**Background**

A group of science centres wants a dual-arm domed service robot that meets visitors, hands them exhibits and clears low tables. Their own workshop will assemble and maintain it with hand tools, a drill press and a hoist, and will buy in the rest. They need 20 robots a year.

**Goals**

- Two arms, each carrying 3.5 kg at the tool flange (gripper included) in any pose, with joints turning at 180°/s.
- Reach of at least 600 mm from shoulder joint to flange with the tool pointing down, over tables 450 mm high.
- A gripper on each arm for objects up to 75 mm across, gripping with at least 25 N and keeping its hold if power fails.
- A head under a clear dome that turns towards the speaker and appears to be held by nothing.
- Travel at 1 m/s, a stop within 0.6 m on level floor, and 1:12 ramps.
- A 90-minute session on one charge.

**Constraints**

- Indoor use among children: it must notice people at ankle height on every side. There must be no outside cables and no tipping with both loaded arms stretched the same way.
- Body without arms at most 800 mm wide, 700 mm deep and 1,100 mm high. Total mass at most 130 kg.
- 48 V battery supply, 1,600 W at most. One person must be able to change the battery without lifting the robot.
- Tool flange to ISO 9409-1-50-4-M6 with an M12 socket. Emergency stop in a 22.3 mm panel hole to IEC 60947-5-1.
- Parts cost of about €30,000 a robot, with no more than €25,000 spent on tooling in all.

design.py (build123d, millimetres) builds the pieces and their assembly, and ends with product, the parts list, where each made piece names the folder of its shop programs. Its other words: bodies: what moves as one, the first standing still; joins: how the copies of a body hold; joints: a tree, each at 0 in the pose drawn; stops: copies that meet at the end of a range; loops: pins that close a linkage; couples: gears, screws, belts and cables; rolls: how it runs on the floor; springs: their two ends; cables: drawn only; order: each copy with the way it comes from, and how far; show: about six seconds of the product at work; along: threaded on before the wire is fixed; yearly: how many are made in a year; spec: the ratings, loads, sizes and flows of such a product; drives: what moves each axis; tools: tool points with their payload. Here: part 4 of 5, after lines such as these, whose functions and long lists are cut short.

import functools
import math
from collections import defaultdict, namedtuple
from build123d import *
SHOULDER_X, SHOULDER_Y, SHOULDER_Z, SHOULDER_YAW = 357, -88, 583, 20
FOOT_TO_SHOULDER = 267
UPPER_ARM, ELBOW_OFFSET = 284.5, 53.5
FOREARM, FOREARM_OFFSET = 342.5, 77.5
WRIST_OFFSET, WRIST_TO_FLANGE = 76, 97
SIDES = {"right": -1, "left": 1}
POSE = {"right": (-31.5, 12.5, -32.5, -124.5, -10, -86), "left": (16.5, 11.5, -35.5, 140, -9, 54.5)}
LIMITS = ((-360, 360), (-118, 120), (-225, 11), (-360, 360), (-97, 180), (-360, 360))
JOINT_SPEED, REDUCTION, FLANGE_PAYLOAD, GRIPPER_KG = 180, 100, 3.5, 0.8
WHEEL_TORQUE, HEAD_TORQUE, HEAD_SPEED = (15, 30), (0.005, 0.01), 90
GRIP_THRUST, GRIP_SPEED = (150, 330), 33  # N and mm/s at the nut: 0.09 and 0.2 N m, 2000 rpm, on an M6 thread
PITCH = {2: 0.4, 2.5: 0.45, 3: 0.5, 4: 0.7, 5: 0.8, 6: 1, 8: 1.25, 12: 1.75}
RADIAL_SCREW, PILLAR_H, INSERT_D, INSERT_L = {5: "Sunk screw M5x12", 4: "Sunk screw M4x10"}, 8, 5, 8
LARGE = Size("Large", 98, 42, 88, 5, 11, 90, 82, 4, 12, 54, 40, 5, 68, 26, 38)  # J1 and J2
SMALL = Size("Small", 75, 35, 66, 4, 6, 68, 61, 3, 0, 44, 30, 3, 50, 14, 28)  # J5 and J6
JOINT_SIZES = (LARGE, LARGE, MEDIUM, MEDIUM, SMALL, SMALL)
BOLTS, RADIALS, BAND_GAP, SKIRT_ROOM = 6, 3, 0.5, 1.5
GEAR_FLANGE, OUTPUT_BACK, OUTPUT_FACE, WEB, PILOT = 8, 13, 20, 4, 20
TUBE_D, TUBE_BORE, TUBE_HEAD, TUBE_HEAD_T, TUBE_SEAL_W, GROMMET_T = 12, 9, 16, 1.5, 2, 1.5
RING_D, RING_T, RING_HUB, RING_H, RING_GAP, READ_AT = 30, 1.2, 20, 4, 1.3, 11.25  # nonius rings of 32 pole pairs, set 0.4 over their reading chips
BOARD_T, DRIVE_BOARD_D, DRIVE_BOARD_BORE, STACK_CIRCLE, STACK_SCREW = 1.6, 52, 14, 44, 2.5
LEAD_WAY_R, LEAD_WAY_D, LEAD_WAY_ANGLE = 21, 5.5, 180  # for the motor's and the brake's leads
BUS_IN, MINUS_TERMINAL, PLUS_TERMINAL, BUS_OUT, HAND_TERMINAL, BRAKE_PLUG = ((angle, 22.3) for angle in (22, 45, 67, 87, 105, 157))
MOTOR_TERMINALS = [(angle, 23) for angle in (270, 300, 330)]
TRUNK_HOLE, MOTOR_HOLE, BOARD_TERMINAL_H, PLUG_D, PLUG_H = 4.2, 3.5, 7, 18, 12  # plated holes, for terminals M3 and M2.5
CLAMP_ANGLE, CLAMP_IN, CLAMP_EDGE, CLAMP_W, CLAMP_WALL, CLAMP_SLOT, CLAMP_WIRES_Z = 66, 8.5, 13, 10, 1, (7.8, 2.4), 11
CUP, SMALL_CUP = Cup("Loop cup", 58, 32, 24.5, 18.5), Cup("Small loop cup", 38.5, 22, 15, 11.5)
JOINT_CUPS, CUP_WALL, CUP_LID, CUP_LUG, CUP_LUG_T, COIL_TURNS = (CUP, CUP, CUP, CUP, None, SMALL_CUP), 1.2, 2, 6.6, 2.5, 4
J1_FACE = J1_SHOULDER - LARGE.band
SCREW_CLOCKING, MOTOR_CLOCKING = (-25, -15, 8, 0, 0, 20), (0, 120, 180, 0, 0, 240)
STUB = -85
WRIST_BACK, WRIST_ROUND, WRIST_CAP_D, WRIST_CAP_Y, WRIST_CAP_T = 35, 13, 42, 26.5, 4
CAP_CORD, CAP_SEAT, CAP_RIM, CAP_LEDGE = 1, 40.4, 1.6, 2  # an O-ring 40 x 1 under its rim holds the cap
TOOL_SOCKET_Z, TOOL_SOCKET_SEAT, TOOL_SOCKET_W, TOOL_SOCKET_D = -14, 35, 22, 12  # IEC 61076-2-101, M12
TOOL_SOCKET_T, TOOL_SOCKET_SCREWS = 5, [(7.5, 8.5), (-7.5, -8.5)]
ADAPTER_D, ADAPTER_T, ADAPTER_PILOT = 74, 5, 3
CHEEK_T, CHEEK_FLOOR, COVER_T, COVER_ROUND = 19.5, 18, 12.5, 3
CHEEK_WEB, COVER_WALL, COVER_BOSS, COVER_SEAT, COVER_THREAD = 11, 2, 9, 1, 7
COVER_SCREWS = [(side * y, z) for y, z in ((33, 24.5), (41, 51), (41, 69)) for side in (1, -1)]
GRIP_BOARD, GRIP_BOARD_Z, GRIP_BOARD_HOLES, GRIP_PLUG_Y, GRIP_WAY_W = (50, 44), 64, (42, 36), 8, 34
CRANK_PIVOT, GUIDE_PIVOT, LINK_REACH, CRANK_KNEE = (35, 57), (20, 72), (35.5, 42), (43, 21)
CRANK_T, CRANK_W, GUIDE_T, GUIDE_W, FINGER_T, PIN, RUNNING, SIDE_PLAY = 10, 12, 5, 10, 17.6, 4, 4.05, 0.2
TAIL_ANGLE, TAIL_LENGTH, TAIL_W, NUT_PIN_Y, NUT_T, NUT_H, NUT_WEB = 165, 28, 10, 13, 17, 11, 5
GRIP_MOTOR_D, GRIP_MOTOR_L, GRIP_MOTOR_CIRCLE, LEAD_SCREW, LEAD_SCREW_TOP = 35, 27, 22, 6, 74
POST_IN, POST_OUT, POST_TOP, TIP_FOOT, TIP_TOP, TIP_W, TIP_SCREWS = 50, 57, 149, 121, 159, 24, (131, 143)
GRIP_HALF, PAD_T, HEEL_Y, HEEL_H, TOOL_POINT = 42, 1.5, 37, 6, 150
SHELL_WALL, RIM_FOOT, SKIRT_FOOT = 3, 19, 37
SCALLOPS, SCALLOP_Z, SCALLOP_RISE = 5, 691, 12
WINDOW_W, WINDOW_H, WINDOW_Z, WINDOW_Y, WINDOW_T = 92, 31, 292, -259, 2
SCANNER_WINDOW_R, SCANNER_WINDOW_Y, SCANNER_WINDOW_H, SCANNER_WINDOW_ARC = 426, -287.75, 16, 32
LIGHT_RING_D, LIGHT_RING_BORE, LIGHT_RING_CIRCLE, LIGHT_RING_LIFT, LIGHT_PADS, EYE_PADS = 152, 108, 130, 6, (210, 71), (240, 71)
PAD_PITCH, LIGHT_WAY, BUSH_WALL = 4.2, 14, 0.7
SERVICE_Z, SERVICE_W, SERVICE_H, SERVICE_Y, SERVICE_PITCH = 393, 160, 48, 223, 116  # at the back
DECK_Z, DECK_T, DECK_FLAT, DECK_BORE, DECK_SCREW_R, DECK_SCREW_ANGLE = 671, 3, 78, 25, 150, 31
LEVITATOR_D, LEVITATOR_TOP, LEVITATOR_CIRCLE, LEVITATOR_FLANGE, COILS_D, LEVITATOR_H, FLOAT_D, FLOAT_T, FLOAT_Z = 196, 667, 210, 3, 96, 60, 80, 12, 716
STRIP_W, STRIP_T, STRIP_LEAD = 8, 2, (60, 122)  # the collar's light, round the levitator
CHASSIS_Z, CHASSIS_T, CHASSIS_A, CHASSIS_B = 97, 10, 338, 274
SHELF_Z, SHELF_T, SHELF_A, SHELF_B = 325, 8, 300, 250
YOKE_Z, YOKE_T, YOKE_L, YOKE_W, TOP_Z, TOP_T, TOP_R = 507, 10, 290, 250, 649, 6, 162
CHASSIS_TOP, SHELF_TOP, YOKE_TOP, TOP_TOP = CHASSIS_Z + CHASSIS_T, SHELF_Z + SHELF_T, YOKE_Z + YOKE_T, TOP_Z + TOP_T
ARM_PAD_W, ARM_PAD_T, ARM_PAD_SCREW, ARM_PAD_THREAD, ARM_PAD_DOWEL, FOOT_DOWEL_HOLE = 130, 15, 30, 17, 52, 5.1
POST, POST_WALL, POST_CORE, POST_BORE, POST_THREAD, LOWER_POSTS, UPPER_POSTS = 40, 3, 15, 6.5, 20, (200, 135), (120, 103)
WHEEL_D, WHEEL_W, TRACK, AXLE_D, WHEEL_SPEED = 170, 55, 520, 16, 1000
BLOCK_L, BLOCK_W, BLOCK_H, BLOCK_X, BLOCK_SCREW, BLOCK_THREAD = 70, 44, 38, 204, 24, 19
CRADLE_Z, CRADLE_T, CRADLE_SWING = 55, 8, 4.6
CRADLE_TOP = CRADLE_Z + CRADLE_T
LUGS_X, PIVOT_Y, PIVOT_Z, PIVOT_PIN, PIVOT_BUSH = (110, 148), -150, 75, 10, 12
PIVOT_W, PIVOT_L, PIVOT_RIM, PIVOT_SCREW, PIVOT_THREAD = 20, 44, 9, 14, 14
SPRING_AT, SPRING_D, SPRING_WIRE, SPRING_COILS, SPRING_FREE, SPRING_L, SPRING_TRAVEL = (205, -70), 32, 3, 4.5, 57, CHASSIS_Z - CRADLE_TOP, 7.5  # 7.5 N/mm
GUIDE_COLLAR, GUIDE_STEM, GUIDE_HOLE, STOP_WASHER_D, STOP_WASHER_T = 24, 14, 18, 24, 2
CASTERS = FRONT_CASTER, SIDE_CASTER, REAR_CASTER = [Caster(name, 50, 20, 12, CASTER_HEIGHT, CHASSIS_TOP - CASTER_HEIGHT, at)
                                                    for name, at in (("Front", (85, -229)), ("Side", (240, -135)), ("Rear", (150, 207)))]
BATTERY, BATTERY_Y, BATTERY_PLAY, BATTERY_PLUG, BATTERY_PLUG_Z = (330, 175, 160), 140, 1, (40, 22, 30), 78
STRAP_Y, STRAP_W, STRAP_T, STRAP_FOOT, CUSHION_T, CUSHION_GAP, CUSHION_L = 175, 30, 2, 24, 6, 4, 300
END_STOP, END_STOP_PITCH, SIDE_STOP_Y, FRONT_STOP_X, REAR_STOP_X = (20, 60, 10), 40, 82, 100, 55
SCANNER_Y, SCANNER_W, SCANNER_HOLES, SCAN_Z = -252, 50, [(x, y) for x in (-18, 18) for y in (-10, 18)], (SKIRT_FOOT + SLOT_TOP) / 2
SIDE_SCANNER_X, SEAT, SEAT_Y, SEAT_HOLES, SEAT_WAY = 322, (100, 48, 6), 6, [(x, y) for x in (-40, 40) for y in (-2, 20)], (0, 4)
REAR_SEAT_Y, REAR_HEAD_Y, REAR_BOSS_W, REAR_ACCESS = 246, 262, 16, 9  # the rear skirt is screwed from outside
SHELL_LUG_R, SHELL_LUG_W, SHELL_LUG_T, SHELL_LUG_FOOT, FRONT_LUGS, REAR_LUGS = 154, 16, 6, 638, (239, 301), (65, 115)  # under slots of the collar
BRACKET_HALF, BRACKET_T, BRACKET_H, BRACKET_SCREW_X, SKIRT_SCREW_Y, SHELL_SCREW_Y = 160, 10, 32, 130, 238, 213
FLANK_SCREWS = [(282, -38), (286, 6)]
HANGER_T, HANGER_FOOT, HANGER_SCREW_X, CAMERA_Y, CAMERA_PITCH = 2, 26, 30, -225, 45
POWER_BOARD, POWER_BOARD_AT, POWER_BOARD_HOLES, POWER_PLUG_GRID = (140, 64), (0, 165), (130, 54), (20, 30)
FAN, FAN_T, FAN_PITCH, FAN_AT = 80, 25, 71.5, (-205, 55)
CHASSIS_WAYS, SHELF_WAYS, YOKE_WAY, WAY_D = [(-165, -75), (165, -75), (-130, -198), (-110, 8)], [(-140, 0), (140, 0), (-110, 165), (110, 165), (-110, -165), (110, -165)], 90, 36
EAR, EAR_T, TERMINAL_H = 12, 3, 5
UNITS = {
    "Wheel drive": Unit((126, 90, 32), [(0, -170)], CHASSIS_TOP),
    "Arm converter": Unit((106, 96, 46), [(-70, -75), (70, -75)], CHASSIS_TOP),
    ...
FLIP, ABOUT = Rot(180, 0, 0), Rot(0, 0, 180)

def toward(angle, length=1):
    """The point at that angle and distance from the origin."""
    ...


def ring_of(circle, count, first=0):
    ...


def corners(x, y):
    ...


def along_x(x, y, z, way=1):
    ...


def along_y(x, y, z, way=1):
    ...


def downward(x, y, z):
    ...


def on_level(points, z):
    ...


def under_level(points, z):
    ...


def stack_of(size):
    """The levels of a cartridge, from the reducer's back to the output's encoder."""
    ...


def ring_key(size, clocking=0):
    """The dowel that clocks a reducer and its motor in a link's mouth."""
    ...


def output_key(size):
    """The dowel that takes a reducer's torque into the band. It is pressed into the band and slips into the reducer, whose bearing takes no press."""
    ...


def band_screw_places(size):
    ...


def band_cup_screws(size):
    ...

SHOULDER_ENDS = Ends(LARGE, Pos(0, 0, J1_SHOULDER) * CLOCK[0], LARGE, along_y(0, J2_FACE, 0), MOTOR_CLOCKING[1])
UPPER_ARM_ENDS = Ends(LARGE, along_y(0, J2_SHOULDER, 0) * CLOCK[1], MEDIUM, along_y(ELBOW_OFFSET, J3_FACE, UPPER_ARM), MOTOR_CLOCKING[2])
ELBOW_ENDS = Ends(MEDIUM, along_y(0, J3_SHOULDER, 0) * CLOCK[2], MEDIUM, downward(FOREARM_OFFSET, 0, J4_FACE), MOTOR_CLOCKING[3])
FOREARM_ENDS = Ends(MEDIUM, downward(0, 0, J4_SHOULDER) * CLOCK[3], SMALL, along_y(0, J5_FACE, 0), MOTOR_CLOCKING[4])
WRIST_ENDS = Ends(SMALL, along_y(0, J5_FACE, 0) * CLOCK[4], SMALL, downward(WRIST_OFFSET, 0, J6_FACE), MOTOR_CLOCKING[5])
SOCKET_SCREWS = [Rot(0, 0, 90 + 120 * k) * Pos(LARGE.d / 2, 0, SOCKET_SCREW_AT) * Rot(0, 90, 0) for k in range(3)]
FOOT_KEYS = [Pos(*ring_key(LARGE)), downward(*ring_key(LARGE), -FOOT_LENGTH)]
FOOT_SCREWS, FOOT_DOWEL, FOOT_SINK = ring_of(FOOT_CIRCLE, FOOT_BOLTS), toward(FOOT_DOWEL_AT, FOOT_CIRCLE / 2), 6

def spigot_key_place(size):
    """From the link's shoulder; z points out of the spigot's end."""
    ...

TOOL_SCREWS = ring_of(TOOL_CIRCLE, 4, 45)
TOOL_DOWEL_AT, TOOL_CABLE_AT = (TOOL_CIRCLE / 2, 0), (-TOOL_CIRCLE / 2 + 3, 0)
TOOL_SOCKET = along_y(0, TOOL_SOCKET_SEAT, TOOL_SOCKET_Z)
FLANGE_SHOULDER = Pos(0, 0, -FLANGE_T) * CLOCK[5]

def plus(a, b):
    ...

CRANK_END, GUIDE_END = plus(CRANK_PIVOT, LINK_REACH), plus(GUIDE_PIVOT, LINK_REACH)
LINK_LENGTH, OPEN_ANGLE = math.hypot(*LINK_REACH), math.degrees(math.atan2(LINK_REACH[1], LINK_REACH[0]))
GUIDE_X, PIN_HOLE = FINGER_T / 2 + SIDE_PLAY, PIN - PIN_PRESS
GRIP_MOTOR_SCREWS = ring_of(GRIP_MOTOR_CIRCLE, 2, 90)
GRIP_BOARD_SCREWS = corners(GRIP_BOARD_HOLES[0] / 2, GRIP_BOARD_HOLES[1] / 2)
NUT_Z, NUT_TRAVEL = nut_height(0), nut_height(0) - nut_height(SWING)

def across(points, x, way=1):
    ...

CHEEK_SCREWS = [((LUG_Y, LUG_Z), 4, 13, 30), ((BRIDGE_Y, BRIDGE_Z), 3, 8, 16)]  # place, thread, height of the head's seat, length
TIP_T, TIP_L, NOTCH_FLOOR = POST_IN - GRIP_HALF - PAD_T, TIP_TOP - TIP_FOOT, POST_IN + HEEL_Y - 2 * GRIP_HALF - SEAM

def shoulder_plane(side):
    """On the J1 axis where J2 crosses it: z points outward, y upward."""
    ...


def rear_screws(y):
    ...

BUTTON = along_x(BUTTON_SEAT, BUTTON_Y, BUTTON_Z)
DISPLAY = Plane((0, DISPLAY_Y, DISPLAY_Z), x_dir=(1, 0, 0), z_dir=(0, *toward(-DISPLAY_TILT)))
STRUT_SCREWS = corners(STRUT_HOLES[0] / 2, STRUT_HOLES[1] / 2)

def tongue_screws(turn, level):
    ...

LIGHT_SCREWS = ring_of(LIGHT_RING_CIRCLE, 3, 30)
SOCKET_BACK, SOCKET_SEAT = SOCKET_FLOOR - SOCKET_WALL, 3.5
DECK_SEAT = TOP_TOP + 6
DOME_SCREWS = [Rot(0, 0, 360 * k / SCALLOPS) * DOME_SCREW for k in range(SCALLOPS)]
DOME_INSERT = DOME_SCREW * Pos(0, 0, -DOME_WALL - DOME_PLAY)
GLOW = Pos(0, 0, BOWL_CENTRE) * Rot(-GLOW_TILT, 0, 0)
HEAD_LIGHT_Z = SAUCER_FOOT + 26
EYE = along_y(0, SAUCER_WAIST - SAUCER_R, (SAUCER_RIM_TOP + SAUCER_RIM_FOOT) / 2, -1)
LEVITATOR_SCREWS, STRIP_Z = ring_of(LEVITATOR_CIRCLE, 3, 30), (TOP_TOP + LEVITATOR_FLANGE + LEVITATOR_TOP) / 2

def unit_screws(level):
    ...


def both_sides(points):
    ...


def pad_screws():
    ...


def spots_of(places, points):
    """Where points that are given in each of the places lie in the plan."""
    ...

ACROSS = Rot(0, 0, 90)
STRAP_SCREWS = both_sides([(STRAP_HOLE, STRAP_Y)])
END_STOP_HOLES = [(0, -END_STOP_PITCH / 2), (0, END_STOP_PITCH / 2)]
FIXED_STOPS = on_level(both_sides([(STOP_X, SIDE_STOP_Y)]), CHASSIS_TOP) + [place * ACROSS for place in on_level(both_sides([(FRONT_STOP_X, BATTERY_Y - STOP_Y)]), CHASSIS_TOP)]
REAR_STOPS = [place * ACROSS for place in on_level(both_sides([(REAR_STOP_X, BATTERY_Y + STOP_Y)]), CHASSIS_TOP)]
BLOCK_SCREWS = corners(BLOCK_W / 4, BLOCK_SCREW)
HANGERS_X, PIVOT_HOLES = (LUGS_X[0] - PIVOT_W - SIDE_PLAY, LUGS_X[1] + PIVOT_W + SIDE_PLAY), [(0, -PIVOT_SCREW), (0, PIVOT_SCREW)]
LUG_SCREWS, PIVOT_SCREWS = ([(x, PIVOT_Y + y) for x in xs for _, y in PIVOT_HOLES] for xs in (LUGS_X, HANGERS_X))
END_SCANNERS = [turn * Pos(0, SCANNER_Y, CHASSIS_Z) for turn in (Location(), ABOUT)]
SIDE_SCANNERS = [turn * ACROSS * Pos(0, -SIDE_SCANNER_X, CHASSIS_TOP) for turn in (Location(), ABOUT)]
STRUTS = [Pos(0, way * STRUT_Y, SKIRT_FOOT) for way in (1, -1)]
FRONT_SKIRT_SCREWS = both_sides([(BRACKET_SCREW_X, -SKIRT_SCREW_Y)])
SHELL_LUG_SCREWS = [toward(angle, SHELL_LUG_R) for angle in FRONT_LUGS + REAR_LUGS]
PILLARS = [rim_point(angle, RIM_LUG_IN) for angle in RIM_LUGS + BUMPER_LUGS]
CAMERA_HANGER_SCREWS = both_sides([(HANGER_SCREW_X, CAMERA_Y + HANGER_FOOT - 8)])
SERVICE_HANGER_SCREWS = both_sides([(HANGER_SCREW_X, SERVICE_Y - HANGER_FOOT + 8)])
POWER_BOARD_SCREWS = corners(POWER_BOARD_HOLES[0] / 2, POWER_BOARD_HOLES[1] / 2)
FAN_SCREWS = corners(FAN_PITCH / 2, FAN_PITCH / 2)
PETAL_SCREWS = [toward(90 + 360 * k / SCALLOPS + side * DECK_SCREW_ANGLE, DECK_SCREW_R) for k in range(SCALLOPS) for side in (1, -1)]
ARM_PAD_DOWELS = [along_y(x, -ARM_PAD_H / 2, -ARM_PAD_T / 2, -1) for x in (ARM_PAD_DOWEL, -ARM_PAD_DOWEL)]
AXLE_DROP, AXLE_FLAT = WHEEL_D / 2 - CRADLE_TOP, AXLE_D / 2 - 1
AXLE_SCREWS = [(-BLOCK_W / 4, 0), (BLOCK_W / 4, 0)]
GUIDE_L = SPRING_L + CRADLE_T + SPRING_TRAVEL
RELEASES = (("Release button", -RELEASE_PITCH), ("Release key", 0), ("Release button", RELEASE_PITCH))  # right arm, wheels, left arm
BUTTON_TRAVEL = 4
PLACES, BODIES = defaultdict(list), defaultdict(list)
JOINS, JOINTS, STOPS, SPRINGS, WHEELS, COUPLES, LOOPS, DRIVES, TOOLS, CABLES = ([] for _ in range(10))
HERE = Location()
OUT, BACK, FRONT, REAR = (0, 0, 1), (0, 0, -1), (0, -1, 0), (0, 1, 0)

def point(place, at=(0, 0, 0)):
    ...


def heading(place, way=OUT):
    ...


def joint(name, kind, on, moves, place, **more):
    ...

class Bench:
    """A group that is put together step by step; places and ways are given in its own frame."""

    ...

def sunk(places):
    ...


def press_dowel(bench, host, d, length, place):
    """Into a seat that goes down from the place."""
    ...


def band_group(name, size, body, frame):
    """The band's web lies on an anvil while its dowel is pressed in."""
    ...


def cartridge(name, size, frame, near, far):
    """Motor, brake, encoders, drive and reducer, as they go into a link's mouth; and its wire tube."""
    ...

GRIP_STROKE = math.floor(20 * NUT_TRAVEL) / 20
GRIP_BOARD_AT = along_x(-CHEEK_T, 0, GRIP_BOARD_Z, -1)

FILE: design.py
def finger_linkage(name, frame):
    """Crank, guide links and finger of one side."""
    flat, bench = along_x(0, 0, 0), Bench(f"{name} linkage", f"{name} finger", frame)
    sideways, other_way = (1, 0, 0), (-1, 0, 0)
    finger = bench.fit("Finger", flat)
    crank = bench.fit("Crank", flat * Pos(*CRANK_PIVOT), (0, 1, -1), f"{name} crank")
    bench.fit("Pin 4x16", along_x(-8, *CRANK_END), sideways, press=finger)
    pivots = [bench.fit("Pin 4x35", along_x(-17.5, *CRANK_PIVOT), sideways, f"{name} crank", press=crank)]
    guide_at = Pos(*GUIDE_PIVOT) * Rot(0, 0, OPEN_ANGLE)
    pins = [bench.fit("Pin 4x28", along_x(-14, *GUIDE_END), sideways, f"{name} guide")]
    guides = [bench.fit("Guide link", along_x(x, 0, 0) * guide_at, way, f"{name} guide", press=pins) for x, way in ((GUIDE_X, sideways), (-GUIDE_X - GUIDE_T, other_way))]
    pivots.append(bench.fit("Pin 4x35", along_x(-17.5, *GUIDE_PIVOT), sideways, f"{name} guide", press=guides))
    tip_at = along_y(0, POST_IN, TIP_FOOT, -1)
    tip = bench.fit("Fingertip", tip_at, (0, -1, 0))
    bench.fasten("Sunk screw M3x12", sunk([along_y(0, POST_OUT, z) for z in TIP_SCREWS]))
    bench.fit("Finger pad", tip_at * Pos(0, (TIP_L + HEEL_H) / 2, TIP_T), (0, -1, 0), glue=tip)
    return bench


def gripper(side, flange):
    """The tool flange with its socket and the gripper: built and tried on the bench, it goes onto the arm with one plug and three screws."""
    name, palm = f"{side} grip", f"{side} hand"
    hand = Bench(f"{side} hand group", palm, flange)
    flange_name = hand.fit("Tool flange")
    press_dowel(hand, flange_name, SMALL.bolt, 10, FLANGE_SHOULDER * spigot_key_place(SMALL))
    hand.fit("Tool socket", TOOL_SOCKET, REAR)
    hand.fasten("Cap screw M2.5x8", [TOOL_SOCKET * place for place in on_level(TOOL_SOCKET_SCREWS, TOOL_SOCKET_T - STACK_SCREW)])
    drive = Bench(f"{name} drive", palm, flange)
    adapter = drive.fit("Gripper adapter")
    drive.fit("Pin 6x10", Pos(*TOOL_DOWEL_AT, ADAPTER_T - 10), BACK, press=adapter)
    drive.fit("Gripper cable bush", Pos(*TOOL_CABLE_AT, ADAPTER_T), glue=adapter)
    motor, screw = drive.fit_unit([("Gripper motor", palm, Pos(0, 0, ADAPTER_T)), ("Lead screw", f"{name} screw", Pos(0, 0, ADAPTER_T))])
    drive.fasten("Sunk screw M3x12", sunk(under_level(GRIP_MOTOR_SCREWS, -ADAPTER_PILOT)))
    hand.take(drive)
    hand.fasten("Sunk screw M6x12", sunk(on_level(TOOL_SCREWS, ADAPTER_T)))
    carrier = Bench(f"{name} nut", f"{name} nut", flange)
    nut = carrier.fit("Drive nut", Pos(0, 0, NUT_Z))
    for y in (NUT_PIN_Y, -NUT_PIN_Y):
        carrier.fit("Pin 4x16", along_x(-8, y, NUT_Z), (1, 0, 0), press=nut)
    hand.take(carrier)
    joint(name, "slide", palm, f"{name} nut", flange * Pos(0, 0, NUT_Z), range=[-GRIP_STROKE, 0])
    joint(f"{name} screw", "hinge", palm, f"{name} screw", flange)
    COUPLES.append({"follows": f"{name} screw", "drive": name, "ratio": -360 / PITCH[LEAD_SCREW], "between": [screw, nut]})
    DRIVES.append({"joint": name, "by": [motor, screw], "rated": GRIP_THRUST[0], "peak": GRIP_THRUST[1], "speed": GRIP_SPEED})
    halves = {"a": HERE, "b": Rot(0, 0, 180)}
    for letter, turn in halves.items():
        jaw, at = f"{side} jaw {letter}", flange * turn
        hand.take(finger_linkage(jaw, at), heading(turn, (0, *toward(TAIL_ANGLE, -1))))
        joint(f"{jaw} crank", "hinge", palm, f"{jaw} crank", at * along_x(0, *CRANK_PIVOT))
        joint(f"{jaw} guide", "hinge", palm, f"{jaw} guide", at * along_x(0, *GUIDE_PIVOT))
        joint(f"{jaw} finger", "hinge", f"{jaw} crank", f"{jaw} finger", at * along_x(0, *CRANK_END))
        pin = {"axis": heading(at, (1, 0, 0))}
        LOOPS.append({"between": [f"{jaw} crank", f"{name} nut"], "at": point(at, (0, NUT_PIN_Y, NUT_Z)), "type": "slot", "along": heading(at, (0, *toward(TAIL_ANGLE))), **pin})
        LOOPS.append({"between": [f"{jaw} finger", f"{jaw} guide"], "at": point(at, (0, *GUIDE_END)), **pin})
    for piece, turn in zip(("Gripper cheek", "Gripper back cheek"), halves.values()):
        hand.fit(piece, turn, heading(turn, (1, 0, 0)))
    for (y, z), d, seat, length in CHEEK_SCREWS:
        hand.fasten(f"Cap screw M{d}x{length}", [turn * along_x(seat, y, z) for turn in halves.values()], travel=60)
    hand.fit("Gripper board", GRIP_BOARD_AT, (-1, 0, 0))
    hand.fasten("Cap screw M2.5x6", [GRIP_BOARD_AT * place for place in on_level(GRIP_BOARD_SCREWS, BOARD_T)])
    for turn in halves.values():
        hand.fit("Gripper cover", turn * along_x(CHEEK_T, 0, 0), heading(turn, (1, 0, 0)))
        hand.fasten("Button screw M3x16", [turn * place for place in across(COVER_SCREWS, CHEEK_T + COVER_T - COVER_SEAT)])
    TOOLS.append({"on": flange_name, "at": point(flange, (0, 0, TOOL_POINT)), "payload_kg": FLANGE_PAYLOAD - GRIPPER_KG})
    return hand


# ---------------------------------------------------------------- an arm, from its foot to its fingers
LINK_NAMES = ("Foot", "Shoulder link", "Upper arm", "Elbow link", "Forearm", "Wrist link")

BODY_NAMES = ("shoulder", "upper arm", "elbow", "forearm", "wrist", "hand")
LINK_ENDS = (SHOULDER_ENDS, UPPER_ARM_ENDS, ELBOW_ENDS, FOREARM_ENDS, WRIST_ENDS)
Output = namedtuple("Output", "name turn")


def link_frames(side):
    """Where the foot and the six links stand."""
    q, sign = POSE[side], SIDES[side]
    frames = [shoulder_plane(sign).location * Rot(0, 0, 180 if sign > 0 else 0)]
    for move in (Rot(0, 0, q[0]), Rot(0, q[1], 0), Pos(ELBOW_OFFSET, 0, UPPER_ARM) * Rot(0, q[2], 0), Pos(FOREARM_OFFSET, 0, -FOREARM) * Rot(0, 0, -q[3]),
                 Rot(0, q[4], 0), downward(WRIST_OFFSET, 0, -WRIST_TO_FLANGE) * Rot(0, 0, q[5])):
        frames.append(frames[-1] * move)
    return frames


def joint_frames(side):
    """For each joint, the face of the link that carries the motor, and that same place as the next link turns it."""
    links = link_frames(side)
    mouths = [shoulder_plane(SIDES[side]).location * Pos(0, 0, J1_FACE)] + [frame * ends.mouth for frame, ends in zip(links[1:], LINK_ENDS)]
    mouths = [mouth * Rot(0, 0, angle) for mouth, angle in zip(mouths, MOTOR_CLOCKING)]
    shoulders = [frame * ends.spigot for frame, ends in zip(links[1:], LINK_ENDS)] + [links[6] * FLANGE_SHOULDER]
    return mouths, [shoulder * Pos(0, 0, 0 if k == 4 else -size.band) for k, (shoulder, size) in enumerate(zip(shoulders, JOINT_SIZES))]


def shoulder_socket(side):
    """The lit cup and its clear cowl, which slip over the foot."""
    kind = side.capitalize()
    bench = Bench(f"{side} socket", "frame", shoulder_plane(SIDES[side]).location)
    cup = bench.fit(f"{kind} socket")
    bench.fit(f"{kind} cowl", glue=cup)
    ring_z = SOCKET_BACK - LIGHT_RING_LIFT - BOARD_T
    bench.fit("Light ring", Pos(0, 0, ring_z), BACK)
    bench.fasten("Tapping screw 3x8", under_level(LIGHT_SCREWS, ring_z))
    return bench


def wrist_cap_group(name, body, frame, wrist):
    """Its O-ring is squeezed by a fifth; a suction cup draws it."""
    bench = Bench(f"{name} cap", body, frame)
    cap = bench.fit("Wrist cap")
    bench.fit("Cap seal", Pos(0, 0, -CAP_RIM - CAP_CORD / 2), BACK, press=[cap, wrist])
    return bench


# The way through each link, from one joint's plug to the next drive board; and the direction in which the wires lie side by side
LINK_WAYS = [
    ([(0, -36, -94), (0, -42, -50)], (1, 0, 0)),
    ([(0, 93, 50), (0, 100, 106), (0, 0, 110), (0, -8, 215), (18, -40, 255)], (1, 0, 0)),
    ([(FOREARM_OFFSET, 86, STUB), (FOREARM_OFFSET, 45, -56)], (0.74, 0, 0.67)),
    ([(0, -28, 152.5), (0, -48, 110), (0, -58, 80), (0, -62, 45)], (1, 0, 0)),
    ([(26, 16, 0), (41, 13.5, 14)], (0, 1, 0)),
    ([(TOOL_CABLE_AT[0], 0, -10), (TOOL_CABLE_AT[0], 0, 10)], (0, 1, 0))]
TUBE_TOP = OUTPUT_FACE + WEB - 1 + TUBE_HEAD_T


def plug_level(k):
    return OUTPUT_FACE + WEB + JOINT_CUPS[k].height if JOINT_CUPS[k] else TUBE_TOP


def plug_place(k, mouth, link_at):
    """On the joint's axis; its lead leaves along x, toward the way through the link."""
    ahead = (mouth.inverse() * link_at * Pos(*LINK_WAYS[k][0][0])).position
    return mouth * Pos(0, 0, plug_level(k)) * Rot(0, 0, math.degrees(math.atan2(ahead.Y, ahead.X)))


def arm_groups(side):
    """The shoulder, which is bolted to the frame; and the rest of the arm, which is hung on it when the shells are on.
    Each link is a module with the joint that it carries. The joint's lead is fed through the link, and plugged in at the band before, just ahead of closing it."""
    links, (mouths, outputs) = link_frames(side), joint_frames(side)
    bodies = ["frame"] + [f"{side} {name}" for name in BODY_NAMES]
    modules, carriers, tubes = [], [], []
    for k, size in enumerate(JOINT_SIZES):
        name, far, bench = f"{side} J{k + 1}", bodies[k + 1], Bench(f"{side} {LINK_NAMES[k].lower()} group", bodies[k], mouths[k])
        joint(name, "hinge", bodies[k], far, mouths[k], range=[limit - POSE[side][k] for limit in LIMITS[k]])
        carrier = bench.fit(LINK_NAMES[k], mouths[k].inverse() * links[k] if k else HERE)
        press_dowel(bench, carrier, size.bolt, 12, Pos(*ring_key(size)))
        if k == 0:
            press_dowel(bench, carrier, size.bolt, 12, FOOT_KEYS[1])
        elif k < 5:
            ends = LINK_ENDS[k - 1]
            press_dowel(bench, carrier, ends.spigot_size.bolt, 10, mouths[k].inverse() * links[k] * ends.spigot * spigot_key_place(ends.spigot_size))
        else:  # J5 has no band: its dowel goes into the wrist's web, with the anvil through the cap's opening
            press_dowel(bench, carrier, SMALL.out_bolt, 10, mouths[k].inverse() * outputs[k - 1] * downward(*output_key(SMALL), OUTPUT_FACE))
        unit, tube = cartridge(name, size, mouths[k], bodies[k], Output(far, mouths[k].inverse() * outputs[k]))
        bench.take(unit)
        bench.fasten(f"Cap screw M{size.bolt}x16", on_level(ring_of(size.circle, BOLTS), GEAR_FLANGE))
        bench.frame, bench.body = outputs[k], far
        if k != 4:
            bench.take(band_group(name, size, far, outputs[k]))
            bench.fasten(f"Cap screw M{size.out_bolt}x10", on_level(ring_of(size.out_circle, BOLTS), OUTPUT_FACE + WEB))
            bench.fit("Tube grommet", Pos(0, 0, TUBE_TOP), glue=tube)
            cup = bench.fit(JOINT_CUPS[k].name, Pos(0, 0, OUTPUT_FACE + WEB))
            bench.fasten("Cap screw M3x6", [place * Pos(0, 0, CUP_LUG_T) for place in band_cup_screws(size)])
            bench.fit("Angled plug", outputs[k].inverse() * plug_place(k, outputs[k], links[k + 1]), travel=40, glue=cup)
        modules.append(bench)
        carriers.append(carrier)
        tubes.append(tube)
    modules.append(gripper(side, links[6]))
    shoulder, limb = modules[0], modules[2]
    for k in (0, 2, 3, 4, 5):
        bench, size = limb if k else shoulder, JOINT_SIZES[k]
        bench.frame, bench.body = outputs[k], bodies[k + 1]
        bench.take(modules[k + 1])
        if k == 4:
            bench.fasten(f"Cap screw M{size.out_bolt}x10", on_level(ring_of(size.out_circle, BOLTS), OUTPUT_FACE + WEB))
            bench.fit("Angled plug", outputs[k].inverse() * plug_place(k, outputs[k], links[5]), travel=40, glue=tubes[k])
            bench.take(wrist_cap_group(f"{side} J5", bodies[5], links[5] * along_y(0, WRIST_CAP_Y, 0), carriers[5]))
        else:
            bench.fasten(RADIAL_SCREW[size.radial], sunk(band_screw_places(size)))
    shoulder.frame, shoulder.body = shoulder_plane(SIDES[side]).location, "frame"
    shoulder.take(shoulder_socket(side), BACK, 200)
    shoulder.fasten("Button screw M4x10", [place * Pos(0, 0, SOCKET_SEAT) for place in SOCKET_SCREWS])
    shoulder.frame *= Pos(0, 0, -FOOT_TO_SHOULDER)
    flange = shoulder.fit("Foot flange", way=BACK)
    shoulder.fasten("Cap screw M4x12", under_level(ring_of(LARGE.circle, BOLTS), FOOT_SINK))
    shoulder.fit("Pin 5x16", Pos(*FOOT_DOWEL, -8), BACK, press=flange)
    return shoulder, limb, outputs[1]


# ---------------------------------------------------------------- the head
def saucer():
    bench = Bench("saucer", "head", travel=150)
    liner = bench.fit("Saucer liner")
    magnet = bench.fit("Levitator float", Pos(0, 0, FLOAT_Z), glue=liner)
    bench.fit("Light ring", downward(0, 0, HEAD_LIGHT_Z + BOARD_T) * Rot(0, 0, 180))
    bench.fasten("Tapping screw 3x8", on_level(LIGHT_SCREWS, HEAD_LIGHT_Z + BOARD_T))
    bowl = bench.fit("Saucer bowl", way=BACK, glue=liner)
    for piece in ("Glow disc", "Saucer hub"):
        bench.fit(piece, way=heading(GLOW, BACK), glue=liner)
    rim = bench.fit("Saucer rim", glue=bowl)
    eye = bench.fit("Eye", EYE, (0, -1, 0), glue=rim)
    bench.fit("Eye lamp", EYE * Pos(0, 0, -9), (0, 1, 0), travel=30, glue=eye)
    bench.fit("Saucer cap", glue=rim)
    return bench, magnet


# ---------------------------------------------------------------- frame, running gear and equipment
def fit_units(bench, level):
    for name, unit in UNITS.items():
        for x, y in unit.places * (unit.level == level):
            bench.fit(name, Pos(x, y, level))
    bench.fasten("Cap screw M4x10", on_level(unit_screws(level), level + EAR_T))


def line_ways(bench, host, bush, ways, level):
    for place in on_level(ways, level):
        bench.fit(bush, place, travel=30, glue=host)


def running_gear(robot):
    for caster in CASTERS:
        for side, sign in SIDES.items():
            x, y, piece, name = sign * caster.at[0], caster.at[1], f"{caster.name} caster", f"{side} {caster.name.lower()} caster"
            stem, axle = Pos(x, y, caster.height), along_x(x, y + caster.trail, caster.d / 2)
            bench = Bench(f"{name} group", "frame")
            *_, wheel = bench.fit_unit([(f"{piece} stem", "frame", stem), (f"{piece} fork", f"{name} fork", stem), (f"{piece} wheel", f"{name} wheel", axle)])
            bench.fit("Caster riser", Pos(x, y, CHASSIS_Z))
            robot.take(bench, BACK, 120)
            joint(f"{name} swivel", "hinge", "frame", f"{name} fork", stem)
            joint(f"{name} wheel", "hinge", f"{name} fork", f"{name} wheel", axle)
            WHEELS.append([f"{name} wheel", wheel])
    for side, sign in SIDES.items():
        name, (cradle, plate_name, guide), foot = f"{side} cradle", cradle_group(side), (sign * SPRING_AT[0], SPRING_AT[1], CHASSIS_Z - GUIDE_L - STOP_WASHER_T)
        robot.take(cradle, BACK, 200)
        robot.fasten("Cap screw M6x20", [Pos(sign * x, y, CHASSIS_TOP) for x, y in PIVOT_SCREWS])
        washer = robot.fit("Stop washer", Pos(*foot), BACK, travel=30)
        robot.fasten("Cap screw M8x60", [downward(*foot)], travel=70)
        joint(name, "hinge", "frame", name, along_x(sign * sum(LUGS_X) / 2, PIVOT_Y, PIVOT_Z), range=[-CRADLE_SWING, CRADLE_SWING], holds_by="load")
        STOPS.extend([{"joint": name, "at": -CRADLE_SWING, "between": [plate_name, washer]}, {"joint": name, "at": CRADLE_SWING, "between": [plate_name, guide]}])


def cradle_group(side):
    """A drive wheel on its cradle, with its pivots and spring."""
    sign, body, name = SIDES[side], f"{side} cradle", f"{side} wheel"
    bench, block, hub = Bench(f"{body} group", body), downward(sign * BLOCK_X, 0, CRADLE_TOP), along_x(sign * TRACK / 2, 0, WHEEL_D / 2, sign)
    plate_name = bench.fit("Cradle", Pos(0, 0, CRADLE_Z) if sign > 0 else Pos(0, 0, CRADLE_TOP) * Rot(0, 180, 0))
    bench.fit("Axle block", block)
    bench.fasten("Cap screw M8x25", [block * place for place in on_level(BLOCK_SCREWS, CRADLE_T)])
    motor = bench.fit_unit([("Wheel stator", body, hub), ("Drive wheel", name, hub)], (sign, 0, 0))
    bench.fasten("Set screw M8x8", [block * place for place in under_level(AXLE_SCREWS, -AXLE_DROP - AXLE_FLAT - 8)])
    joint(name, "hinge", body, name, along_x(sign * TRACK / 2, 0, WHEEL_D / 2))
    WHEELS.append([name, motor[1]])
    DRIVES.append({"joint": name, "by": motor, "rated": WHEEL_TORQUE[0], "peak": WHEEL_TORQUE[1], "speed": round(math.degrees(WHEEL_SPEED / (WHEEL_D / 2))), "brake": True})
    for lug_x, hanger_x, way in zip(LUGS_X, HANGERS_X, (-sign, sign)):
        lug = bench.fit("Cradle lug", downward(sign * lug_x, PIVOT_Y, CRADLE_TOP))
        bench.fit(f"Pin {PIVOT_PIN}x40", along_x(sign * lug_x - way * PIVOT_W / 2, PIVOT_Y, PIVOT_Z, way), (way, 0, 0), travel=50, press=lug)
        pivot = Bench(f"{side} {'outer' if way == sign else 'inner'} pivot", "frame")
        hanger_name = pivot.fit("Pivot block", Pos(sign * hanger_x, PIVOT_Y, CHASSIS_Z))
        pivot.fit("Pivot bush", along_x(sign * hanger_x - PIVOT_W / 2, PIVOT_Y, PIVOT_Z), (way, 0, 0), press=hanger_name)
        bench.take(pivot, (way, 0, 0), 50)
    bench.fasten("Cap screw M6x20", [downward(sign * x, y, CRADLE_Z) for x, y in LUG_SCREWS])
    x, y = sign * SPRING_AT[0], SPRING_AT[1]
    spring = bench.fit("Wheel spring", Pos(x, y, CRADLE_TOP), body="frame")
    SPRINGS.append({"copy": spring, "from": [body, [x, y, CRADLE_TOP]], "to": ["frame", [x, y, CHASSIS_Z]]})
    return bench, plate_name, bench.fit("Spring guide", Pos(x, y, CHASSIS_Z), body="frame")


def side_scanner_group(side, place):
    bench = Bench(f"{side} scanner", "frame", place)
    line_ways(bench, bench.fit("Scanner seat"), "Scanner cable bush", [SEAT_WAY], SEAT[2])
    bench.fit("Scanner", way=BACK)
    bench.fasten("Sunk screw M3x12", sunk(on_level(SCANNER_HOLES, SEAT[2])))
    return bench


def fit_stops(robot, places):
    for place in places:
        robot.fit("Battery stop", place, travel=40)
    robot.fasten("Cap screw M6x20", on_level(spots_of(places, END_STOP_HOLES), CHASSIS_TOP + END_STOP[2]))


def base(robot):
    line_ways(robot, robot.fit("Chassis", Pos(0, 0, CHASSIS_Z)), "Chassis cable bush", CHASSIS_WAYS, CHASSIS_TOP)
    for place in on_level(corners(*LOWER_POSTS), CHASSIS_TOP):
        robot.fit("Lower post", place)
    robot.fasten("Cap screw M8x25", under_level(corners(*LOWER_POSTS), CHASSIS_Z))
    running_gear(robot)
    for scanner, strut in zip(END_SCANNERS, STRUTS):
        robot.fit("Scanner", scanner, BACK)
        robot.fit("Bumper strut", strut, BACK)
    robot.fasten("Sunk screw M3x16", sunk(on_level(spots_of(END_SCANNERS, SCANNER_HOLES), CHASSIS_TOP)))
    robot.fasten("Sunk screw M8x20", sunk(on_level(spots_of(STRUTS, STRUT_SCREWS), CHASSIS_TOP)))
    for side, place in zip(("left", "right"), SIDE_SCANNERS):
        robot.take(side_scanner_group(side, place), travel=120)
    robot.fasten("Cap screw M4x16", on_level(spots_of(SIDE_SCANNERS, SEAT_HOLES), CHASSIS_TOP + SEAT[2]))
    robot.fasten("Pillar M5x60", under_level(PILLARS, CHASSIS_Z))
    for piece, turn, edge, way in (("Bottom rim", ABOUT, "Long safety edge", BACK), ("Bumper", HERE, "Safety edge", FRONT)):
        carrier = robot.fit(piece, Pos(0, 0, RIM_FOOT), BACK)
        robot.fit(edge, Pos(0, 0, RIM_FOOT), way, travel=150, glue=carrier)
        robot.fasten("Sunk screw M6x30", sunk(tongue_screws(turn, RIM_FOOT)))
    robot.fasten("Sunk screw M5x25", sunk(under_level(PILLARS, RIM_FOOT)))
    fit_stops(robot, FIXED_STOPS)
    fit_units(robot, CHASSIS_TOP)


def fit_battery(robot):
    """With only the rear skirt off, it slides in over the chassis; strap and rear stops follow it."""
    robot.fit("Battery", Pos(0, BATTERY_Y, CHASSIS_TOP), REAR)
    strap = Bench("strap", "frame", Pos(0, STRAP_Y, CHASSIS_TOP) * ACROSS)
    strap.fit("Battery cushion", Pos(0, 0, BATTERY[2] + CUSHION_GAP), BACK, glue=strap.fit("Battery strap"))
    robot.take(strap, path=[[0, 0, CUSHION_T - CUSHION_GAP + 1], [0, 200, 0]])
    robot.fasten("Cap screw M6x12", on_level(STRAP_SCREWS, CHASSIS_TOP + STRAP_T))
    fit_stops(robot, REAR_STOPS)


def service_panel(bench):
    """It stands on the shelf, and carries main switch, charging socket and the three brake releases."""
    bench.fit("Service panel", downward(0, SERVICE_Y, SHELF_TOP), REAR)
    bench.fasten("Cap screw M4x8", on_level(SERVICE_HANGER_SCREWS, SHELF_TOP + HANGER_T))
    bench.fit("Main switch", along_y(-SERVICE_PITCH / 2, SERVICE_Y - HANGER_T, SERVICE_Z), FRONT, travel=30)
    bench.fit("Panel nut", along_y(-SERVICE_PITCH / 2, SERVICE_Y, SERVICE_Z), REAR, travel=60)
    for piece, x, nut in (("Charging socket", SERVICE_PITCH / 2, "Panel nut"), *((piece, x, "Release nut") for piece, x in RELEASES)):
        bench.fit(piece, along_y(x, SERVICE_Y, SERVICE_Z), REAR, travel=60)
        bench.fit(nut, along_y(x, SERVICE_Y - HANGER_T, SERVICE_Z, -1), FRONT, travel=40)


def shelf_group():
    bench = Bench("shelf", "frame", travel=200)
    line_ways(bench, bench.fit("Shelf", Pos(0, 0, SHELF_Z)), "Shelf cable bush", SHELF_WAYS, SHELF_TOP)
    for place in on_level(corners(*UPPER_POSTS), SHELF_TOP):
        bench.fit("Upper post", place)
    bench.fasten("Cap screw M8x25", under_level(corners(*UPPER_POSTS), SHELF_Z))
    bench.fit("Camera hanger", Pos(0, CAMERA_Y, SHELF_Z), BACK)
    bench.fasten("Cap screw M4x8", under_level(CAMERA_HANGER_SCREWS, SHELF_Z - HANGER_T))
    bench.fit("Depth camera", along_y(0, CAMERA_Y, WINDOW_Z, -1), (0, -1, 0))
    bench.fasten("Cap screw M3x6", [along_y(x, CAMERA_Y + HANGER_T, WINDOW_Z) for x in (-CAMERA_PITCH / 2, CAMERA_PITCH / 2)])
    fit_units(bench, SHELF_TOP)
    bench.fit("Fan", Pos(*FAN_AT, SHELF_TOP))
    bench.fasten("Cap screw M4x30", [Pos(*FAN_AT) * place for place in on_level(FAN_SCREWS, SHELF_TOP + FAN_T)])
    board = Pos(*POWER_BOARD_AT, SHELF_TOP + PILLAR_H)
    bench.fasten("Pillar M3x8", [board * place for place in on_level(POWER_BOARD_SCREWS, -PILLAR_H)])
    bench.fit("Power board", board)
    bench.fasten("Cap screw M3x6", [board * place for place in on_level(POWER_BOARD_SCREWS, BOARD_T)])
    service_panel(bench)
    return bench


def pad_of(sign):
    return shoulder_plane(sign).location * Pos(0, 0, -FOOT_TO_SHOULDER)


def yoke_group():
    bench = Bench("yoke", "frame", travel=200)
    line_ways(bench, bench.fit("Yoke plate", Pos(0, 0, YOKE_Z)), "Yoke cable bush", [(0, 0)], YOKE_TOP)
    for side, sign in SIDES.items():
        pad = Bench(f"{side} pad", "frame", pad_of(sign))
        host = pad.fit("Arm pad")
        for place in ARM_PAD_DOWELS:
            press_dowel(pad, host, 6, 12, place)
        bench.take(pad)
    bench.fasten("Cap screw M8x25", under_level(pad_screws(), YOKE_Z))
    return bench


def fit_top(robot):
    line_ways(robot, robot.fit("Top plate", Pos(0, 0, TOP_Z)), "Collar cable bush", [toward(*STRIP_LEAD)], TOP_TOP)
    robot.fasten("Sunk screw M6x20", sunk(on_level(pad_screws(), TOP_TOP)))
    coils = robot.fit("Levitator base")
    robot.fasten("Cap screw M4x8", on_level(LEVITATOR_SCREWS, TOP_TOP + LEVITATOR_FLANGE))
    robot.fit("Collar light", glue=coils)
    return coils


# ---------------------------------------------------------------- the skin
def set_inserts(bench, host, places):
    for place in places:
        bench.fit("Insert", place, BACK, travel=20, press=host)  # melted in


def flank_screws(sign, level):
    return under_level([(sign * x, y) for x, y in FLANK_SCREWS], level)


def flank_group(side):
    bench = Bench(f"{side} flank", "frame")
    panel = bench.fit(f"{side.capitalize()} flank panel")
    set_inserts(bench, panel, flank_screws(SIDES[side], SHELF_TOP))
    if side == "right":
        bench.fit("Flank trim", way=(-1, 0, 0), glue=panel)
    else:
        body, head = bench.fit_unit([("Stop button body", "frame", BUTTON), ("Stop button head", "stop button", BUTTON)], (1, 0, 0))
        bench.fit("Panel nut", BUTTON * downward(0, 0, -6), (-1, 0, 0), travel=60)
        joint("stop button", "slide", "frame", "stop button", BUTTON, range=[-BUTTON_TRAVEL, 0], holds_by=[body, head])
    return bench


def bond_bracket(bench, shell, piece, turn, level, screw_y):
    bracket = bench.fit(piece, turn, heading(turn, REAR), glue=shell)
    set_inserts(bench, bracket, [turn * place for place in under_level(both_sides([(BRACKET_SCREW_X, -screw_y)]), level)])


def bond_lugs(bench, shell, angles):
    for angle in angles:
        bench.fit("Shell lug", Rot(0, 0, angle), (*toward(angle, -1), 0), travel=40, glue=shell)


def fit_petal(robot, k):
    """With the insert for its screw of the dome."""
    bench = Bench(f"petal {k + 1}", "frame", Rot(0, 0, 360 * k / SCALLOPS))
    petal = bench.fit("Collar petal")
    bench.fit("Insert", DOME_INSERT, heading(DOME_INSERT), travel=20, press=petal)  # melted in
    robot.take(bench)
    return petal


def dome_group(petals):
    """It stands in the collar's groove, gripped by its foam tape, and lifts off once its screws are out."""
    bench = Bench("dome", "frame")
    dome = bench.fit("Dome", rests=petals)
    bench.fit("Dome tape", way=BACK, glue=dome)
    bench.steps[-1] = {"put": bench.steps[-1]["put"], "in_place": "wound"}
    return bench


def front_shell_group():
    bench = Bench("front shell", "frame", travel=300)
    shell = bench.fit("Front shell")
    bond_bracket(bench, shell, "Shell bracket", HERE, SHELF_TOP, SHELL_SCREW_Y)
    bezel = bench.fit("Chest bezel", way=REAR, glue=shell)
    bench.fit("Chest panel", way=FRONT, glue=bezel)
    bench.fit("Display", DISPLAY.location, REAR, glue=bezel)
    bezel = bench.fit("Window bezel", way=REAR, glue=shell)
    bench.fit("Camera window", along_y(0, WINDOW_Y, WINDOW_Z), REAR, glue=bezel)
    bond_lugs(bench, shell, FRONT_LUGS)
    return bench


def rear_shell_group():
    bench = Bench("rear shell", "frame", travel=300)
    shell = bench.fit("Rear shell")
    bond_bracket(bench, shell, "Shell bracket", ABOUT, SHELF_TOP, SHELL_SCREW_Y)
    bond_lugs(bench, shell, REAR_LUGS)
    return bench


def skirt_group(kind, turn):
    bench = Bench(f"{kind.lower()} skirt", "frame", travel=300)
    skirt = bench.fit(f"{kind} skirt")
    if kind == "Front":
        bond_bracket(bench, skirt, "Skirt bracket", turn, CHASSIS_TOP, SKIRT_SCREW_Y)
    else:
        bench.fit("Rear skirt bracket", way=FRONT, glue=skirt)
    bench.fit(f"{kind} trim", glue=skirt)
    bench.fit("Scanner window", turn * Pos(0, SCANNER_WINDOW_Y + SCANNER_WINDOW_R, SKIRT_FOOT) * Rot(0, 0, -90 - SCANNER_WINDOW_ARC / 2), heading(turn, REAR), glue=skirt)
    return bench

def whole_robot():
    robot = Bench("robot", "frame", travel=400)
    base(robot)
    robot.take(shelf_group())
    robot.fasten("Cap screw M8x25", on_level(corners(*LOWER_POSTS), SHELF_TOP))
    robot.take(yoke_group())
    robot.fasten("Cap screw M8x25", on_level(corners(*UPPER_POSTS), YOKE_TOP))
    fit_units(robot, YOKE_TOP)
    for side, sign in SIDES.items():
        robot.take(flank_group(side), heading(pad_of(sign)))
        robot.fasten("Cap screw M4x16", flank_screws(sign, SHELF_Z), travel=145, aside=[200 * sign, 0, 0])
    arms = {side: arm_groups(side) for side in SIDES}
    for side, sign in SIDES.items():
        robot.take(arms[side][0], heading(pad_of(sign)))
        robot.fasten("Cap screw M5x25", [pad_of(sign) * place for place in under_level(FOOT_SCREWS, -ARM_PAD_T)])
    coils = fit_top(robot)
    robot.take(front_shell_group(), (0, *toward(150)))
    robot.take(rear_shell_group(), REAR)
    robot.fasten("Cap screw M4x12", on_level(SHELL_LUG_SCREWS, TOP_TOP + SHELL_LUG_T))
    petals = [fit_petal(robot, k) for k in range(SCALLOPS)]
    robot.fasten("Cap screw M4x12", on_level(PETAL_SCREWS, DECK_SEAT))
    robot.fit("Collar hub", Pos(0, 0, DECK_Z), glue=petals)
    for way in (-1, 1):
        robot.fasten("Cap screw M4x16", under_level(both_sides([(BRACKET_SCREW_X, way * SHELL_SCREW_Y)]), SHELF_Z), travel=130, aside=[0, 200 * way, 0])
    fit_battery(robot)
    for turn in (HERE, ABOUT):
        robot.fit("Side vent", turn, heading(turn, (1, 0, 0)), glue="Bottom rim-1")
    robot.take(skirt_group("Front", HERE), FRONT)
    robot.take(skirt_group("Rear", ABOUT), REAR)
    robot.fasten("Cap screw M4x16", under_level(FRONT_SKIRT_SCREWS, CHASSIS_Z))  # from below, with the robot on blocks
    robot.fasten("Button screw M4x25", rear_screws(REAR_HEAD_Y))  # from outside: they open the way to the battery, and behind it to the fuses and the rear shell's screws
    head, magnet = saucer()
    robot.take(head)
    joint("head", "hinge", "frame", "head", Pos(0, 0, FLOAT_Z))
    DRIVES.append({"joint": "head", "by": [coils, magnet], "rated": HEAD_TORQUE[0], "peak": HEAD_TORQUE[1], "speed": HEAD_SPEED})
    robot.take(dome_group(petals))
    robot.fasten("Button screw M4x10", DOME_SCREWS)  # they keep children's fingers from the magnets
    for side, (_, limb, band_at) in arms.items():
        robot.take(limb, path=[heading(band_at, (0, 0, CUP.height + PLUG_H + 2)), heading(link_frames(side)[2], (0, 0, 300))])
        robot.fasten(RADIAL_SCREW[LARGE.radial], [band_at * place for place in sunk(band_screw_places(LARGE))], f"{side} upper arm")
    return robot


ROBOT = whole_robot()


# ================================================================ cables
RED, DARK, BUS, GREY, YELLOW = "red plastic", "black plastic", "#2a62c8 plastic", "grey plastic", "yellow plastic"
BEND = 3.3  # radius, in cable diameters


def bent(d, stations):
    """Straight runs from station to station, each a body and a point, with bends at those between: for each point its body and its direction."""
    spots = [Vector(spot) for _, spot in stations]
    runs = [(b - a).normalized() for a, b in zip(spots, spots[1:])]
    through = [(stations[0][0], spots[0], runs[0])]
    for (body, _), spot, before, after in zip(stations[1:], spots[1:], runs, runs[1:]):
        reach = BEND * d * math.tan(math.radians(before.get_angle(after)) / 2)
        through += [(body, spot - before * reach, before), (body, spot + after * reach, after)]
    through.append((stations[-1][0], spots[-1], runs[-1]))
    return through[:1] + [b for a, b in zip(through, through[1:]) if (b[1] - a[1]).dot(a[2]) > 0.3]


def cable(d, colour, stations, run_on=()):
    through = [*bent(d, stations), *run_on]
    CABLES.append({"d": d, "finish": colour, "through": [[body, [round(v, 2) for v in spot], [round(v, 4) for v in run]] for body, spot, run in through]})


def on(body, frame, *spots):
    return [(body, point(frame, spot)) for spot in spots]


def board_spot(size, polar, height, aside=0):
    """A point over a drive board's parts, in the frame of its cartridge."""
    x, y = plus(toward(*polar), toward(polar[0] + 90, aside))
    return x, -y, stack_of(size).board - BOARD_T - height


LANES, TRUNK_D, HAND_D, BUS_D, MOTOR_LEAD_D, BRAKE_LEAD_D, GRIP_LEAD_D, TWIN_D = {1: RED, 0: BUS, -1: DARK}, 2.4, 1.2, 2.2, 2, 1, 2.5, 1.4
INLETS = {RED: PLUS_TERMINAL, BUS: BUS_IN, DARK: MINUS_TERMINAL}
TRUNK_OUTLETS, HAND_OUTLETS = {DARK: MINUS_TERMINAL, RED: PLUS_TERMINAL, BUS: BUS_OUT}, {DARK: MINUS_TERMINAL, BUS: BUS_OUT, RED: HAND_TERMINAL}  # as they lie in the clamp
LEAD_LANES = [(0, 1.5, 9), (1.5, 0, 11), (-1.5, 0, 9), (0, -1.8, 12)]  # three phases and the brake: where each lies in the lead way, and its height over the board


def joint_leads(size, body, mouth):
    """The motor's and the brake's leads pass the spacer and the board, and turn back over the bracket to their terminals."""
    at = stack_of(size)
    for end, (outward, aside, height) in zip([*MOTOR_TERMINALS, BRAKE_PLUG], LEAD_LANES):
        d, start, last_bend = (MOTOR_LEAD_D, at.motor_back, (end[0], RING_D / 2)) if end in MOTOR_TERMINALS else (BRAKE_LEAD_D, at.brake_back + 2, end)
        turn = board_spot(size, (LEAD_WAY_ANGLE, LEAD_WAY_R + outward), height, aside)
        cable(d, GREY, on(body, mouth, (*turn[:2], start), turn, board_spot(size, last_bend, height), board_spot(size, end, BOARD_TERMINAL_H)))


def curl(start, r):
    """The arc that leaves along x from that radius and runs into the circle r: its radius, and the angle at which it does."""
    bend = (r * r - start * start) / (2 * r)
    return bend, math.degrees(math.atan2(bend, start))


def coil(body, frame, cup, d, lane):
    """A wire's way from the tube's mouth, where the three lie side by side along x, round the inside of the cup, and into the side of its socket."""
    pitch, socket, high = d + 0.1, TUBE_BORE / 2, OUTPUT_FACE + WEB + cup.height - CUP_LID - 1.5
    r, out, low = cup.coil + lane * pitch, 3 * d + lane * pitch, TUBE_TOP + GROMMET_T + 1 + 3 * d + (1 - lane) * pitch
    (bend_in, first), (bend_out, rest), steps = curl(out, r), curl(socket, r), 4 * COIL_TURNS
    last = first + 360 * COIL_TURNS + 45 * lane
    angles, leave = [first + (last - first) * k / steps for k in range(steps + 1)], frame * Rot(0, 0, last + rest)
    points = [(frame, (lane * pitch, 0, low - 3 * d), OUT), (frame, (out, 0, low), (1, 0, 0)), (frame, (out + bend_in, bend_in, low), REAR),
              *((frame * Rot(0, 0, angle), (r, 0, low + (high - low) * k / steps), REAR) for k, angle in enumerate(angles)),
              (leave, (socket + bend_out, -bend_out, high), REAR), (leave, (socket, 0, high), (-1, 0, 0))]
    return [(body, point(place, spot), heading(place, way)) for place, spot, way in points]


def tube_wires(k, near, far, mouth):
    """From a drive board's terminals, through the clamp and the wire tube, to the joint's plug."""
    size, cup, across_tube, power_d = JOINT_SIZES[k], JOINT_CUPS[k], mouth * Rot(0, 0, 270 - CLAMP_ANGLE), TRUNK_D if k < 5 else HAND_D
    for lane, (colour, outlet) in enumerate((TRUNK_OUTLETS if k < 5 else HAND_OUTLETS).items(), -1):
        d, aside = min(BUS_D, power_d) if colour == BUS else power_d, lane * (power_d + 0.1)
        clamped = [board_spot(size, (CLAMP_ANGLE, r), CLAMP_WIRES_Z, aside) for r in (CLAMP_EDGE + 3.5, 0)]
        stations = on(near, mouth, board_spot(size, outlet, BOARD_TERMINAL_H), *clamped) + on(far, across_tube, (aside, 0, TUBE_TOP + 1))
        cable(d, colour, stations, coil(far, across_tube, cup, power_d, lane) if cup else ())


def arm_wires(side):
    links, (mouths, _) = link_frames(side), joint_frames(side)
    bodies = ["frame"] + [f"{side} {name}" for name in BODY_NAMES]
    plug_z, plug_x = GRIP_BOARD_Z - GRIP_BOARD[1] / 2 + 1, -CHEEK_T - BOARD_T - 2
    sign, controller = SIDES[side], UNITS["Arm controller"]
    terminals = (12 * sign, controller.places[sign > 0][1], SHELF_TOP + controller.size[2] + TERMINAL_H)
    for lane, colour in LANES.items():
        d, x = TRUNK_D if lane else BUS_D, terminals[0] + lane * TRUNK_D
        riser = on("frame", HERE, (x, *terminals[1:]), (x, terminals[1], YOKE_Z - 17), (x, 0, YOKE_Z - 17), (x, 0, SHOULDER_Z - sign * lane * TRUNK_D))
        through_pad = on("frame", pad_of(sign), *((0, -sign * lane * TRUNK_D, z) for z in (-35, 12)))
        cable(d, colour, riser + through_pad + on("frame", mouths[0], board_spot(LARGE, INLETS[colour], BOARD_TERMINAL_H)))
    for k, (size, (way, across_way)) in enumerate(zip(JOINT_SIZES, LINK_WAYS)):
        near, far, link_at, power_d = bodies[k], bodies[k + 1], links[k + 1], TRUNK_D if k < 5 else HAND_D
        plug = plug_place(k, mouths[k], link_at)
        joint_leads(size, near, mouths[k])
        tube_wires(k, near, far, mouths[k])
        for lane, colour in LANES.items():
            d, shift = power_d if lane else min(BUS_D, power_d), Vector(across_way) * lane * (power_d + 0.1)
            start = link_at.inverse() * plug * Pos(PLUG_D / 2 - 1, 0, PLUG_H / 2)
            stations = on(far, link_at, shift + start.position, *(shift + spot for spot in way))
            if k < 5:
                stations += on(far, mouths[k + 1], board_spot(JOINT_SIZES[k + 1], INLETS[colour], BOARD_TERMINAL_H))
            else:
                stations += on(far, link_at, *(shift + (plug_x, GRIP_PLUG_Y, z) for z in (plug_z - 12, plug_z)))
            cable(d, colour, stations)
    cable(GRIP_LEAD_D, GREY, on(bodies[6], links[6], (0, PLUG_D / 2, TOOL_SOCKET_Z + 3), (0, TOOL_SOCKET_SEAT - 9, TOOL_SOCKET_Z + 3)))
    motor_top = ADAPTER_T + GRIP_MOTOR_L - 6
    cable(GRIP_LEAD_D, GREY, on(bodies[6], links[6], (0.5 - GRIP_MOTOR_D / 2, -4, motor_top - 12), (plug_x - 0.5, -GRIP_PLUG_Y, motor_top - 6), (plug_x, -GRIP_PLUG_Y, plug_z)))


def twin(body, ring, pads, corners):
    """The two cores that reach a pair of pads on a light ring."""
    apart = Vector(heading(ring, (*toward(pads[0] + 90, PAD_PITCH / 2), 0)))
    for way, colour in ((1, RED), (-1, DARK)):
        cable(TWIN_D, colour, on(body, Pos(way * apart), *corners))


def light_wires():
    (x, y), (eye_x, eye_y) = toward(*LIGHT_PADS), toward(*EYE_PADS)
    top, eye = HEAD_LIGHT_Z + BOARD_T, EYE.position
    right, left, head = PLACES["Light ring"]
    twin("head", head, LIGHT_PADS, [(-x / 3, y / 3, FLOAT_Z + FLOAT_T), (-x / 3, y / 3, top + 10), (-x, y, top + 10), (-x, y, top)])
    twin("head", head, EYE_PADS, [(-eye_x, eye_y, top), (-eye_x, eye_y, eye.Z), (0, eye.Y + 30, eye.Z), (0, eye.Y + 13, eye.Z)])
    for ring, corners in ((right, [(10, 180, 351), (10, 180, 525), (10, 125, 525), (-185, 125, 525), (-185, 40, 525)]),
                          (left, [(50, 180, 351), (50, 180, 525), (140, 180, 525), (140, -75, 525)])):
        twin("frame", ring, LIGHT_PADS, corners + [point(ring, (x, y, z)) for z in (-18, 0)])
    way, strip = toward(*STRIP_LEAD), toward(STRIP_LEAD[0], LEVITATOR_D / 2 + STRIP_T)
    twin("frame", HERE, STRIP_LEAD, [(30, 180, 351), (30, 180, 625), (*way, 625), (*way, STRIP_Z), (*strip, STRIP_Z)])


# The harness of the body: diameter, colour and corners of each cable
HARNESS = [
    (6, RED, [(10, 240, 215), (10, 240, 300), (-118, 173, 300), (-118, 173, 402), (-80.5, 208, 402)]),  # battery + to main switch
    (6, RED, [(-80.5, 188, 384), (-118, 158, 384), (-118, 158, 300), (-30, 15, 300), (-30, 15, 142)]),  # main switch to fuse block
    (6, DARK, [(-10, 240, 215), (-10, 240, 289), (-22, 15, 289), (-22, 15, 142)]),  # battery - to negative bar
    (5, DARK, [(58, 195, 393), (58, 165, 393), (-60, 165, 393), (-60, 104, 393), (-60, 104, 368)]),  # charging socket to charge relay
    (5, DARK, [(-48, 104, 368), (-48, 104, 422), (-100, 165, 422), (-100, 165, 308), (0, 240, 308), (0, 240, 215)]),  # charge relay to battery
    (6, RED, [(30, 15, 142), (30, 15, 290), (135, -10, 290), (135, -10, 420), (135, -70, 420), (195, -70, 420), (195, -70, 398)]),  # fuse block to first contactor
    (6, RED, [(205, -70, 398), (205, -70, 428), (205, -140, 428), (60, -140, 428), (60, -98, 428), (60, -98, 398)]),  # first to second contactor
    (6, RED, [(50, -98, 398), (50, -98, 440), (50, -165, 440), (120, -165, 440), (120, -165, 250), (22, 15, 250), (22, 15, 142)]),  # second contactor to fuse block
    (3, RED, [(63, -93, 398), (63, -93, 412), (-30, -93, 412), (-30, -93, 368)]),  # second contactor's inlet to precharge relay
    (3, RED, [(26, -103, 398), (26, -103, 409), (-45, -103, 409), (-45, -103, 368)]),  # precharge relay to second contactor's outlet
    (6, DARK, [(-5, 15, 142), (-5, 15, 185), (-5, -170, 185), (-5, -170, 144)]),  # fuse block to wheel drive
    (6, DARK, [(-14, 15, 142), (-14, 15, 200), (-35, -75, 200), (-35, -75, 158)]),  # fuse block to right arm converter
    (6, DARK, [(14, 15, 142), (14, 15, 200), (35, -75, 200), (35, -75, 158)]),  # fuse block to left arm converter
    (4, DARK, [(4, 10, 142), (4, 10, 220), (-145, -10, 220), (-145, -10, 385), (-220, -10, 385), (-220, -55, 385), (-220, -55, 370)]),  # fuse block to logic converter
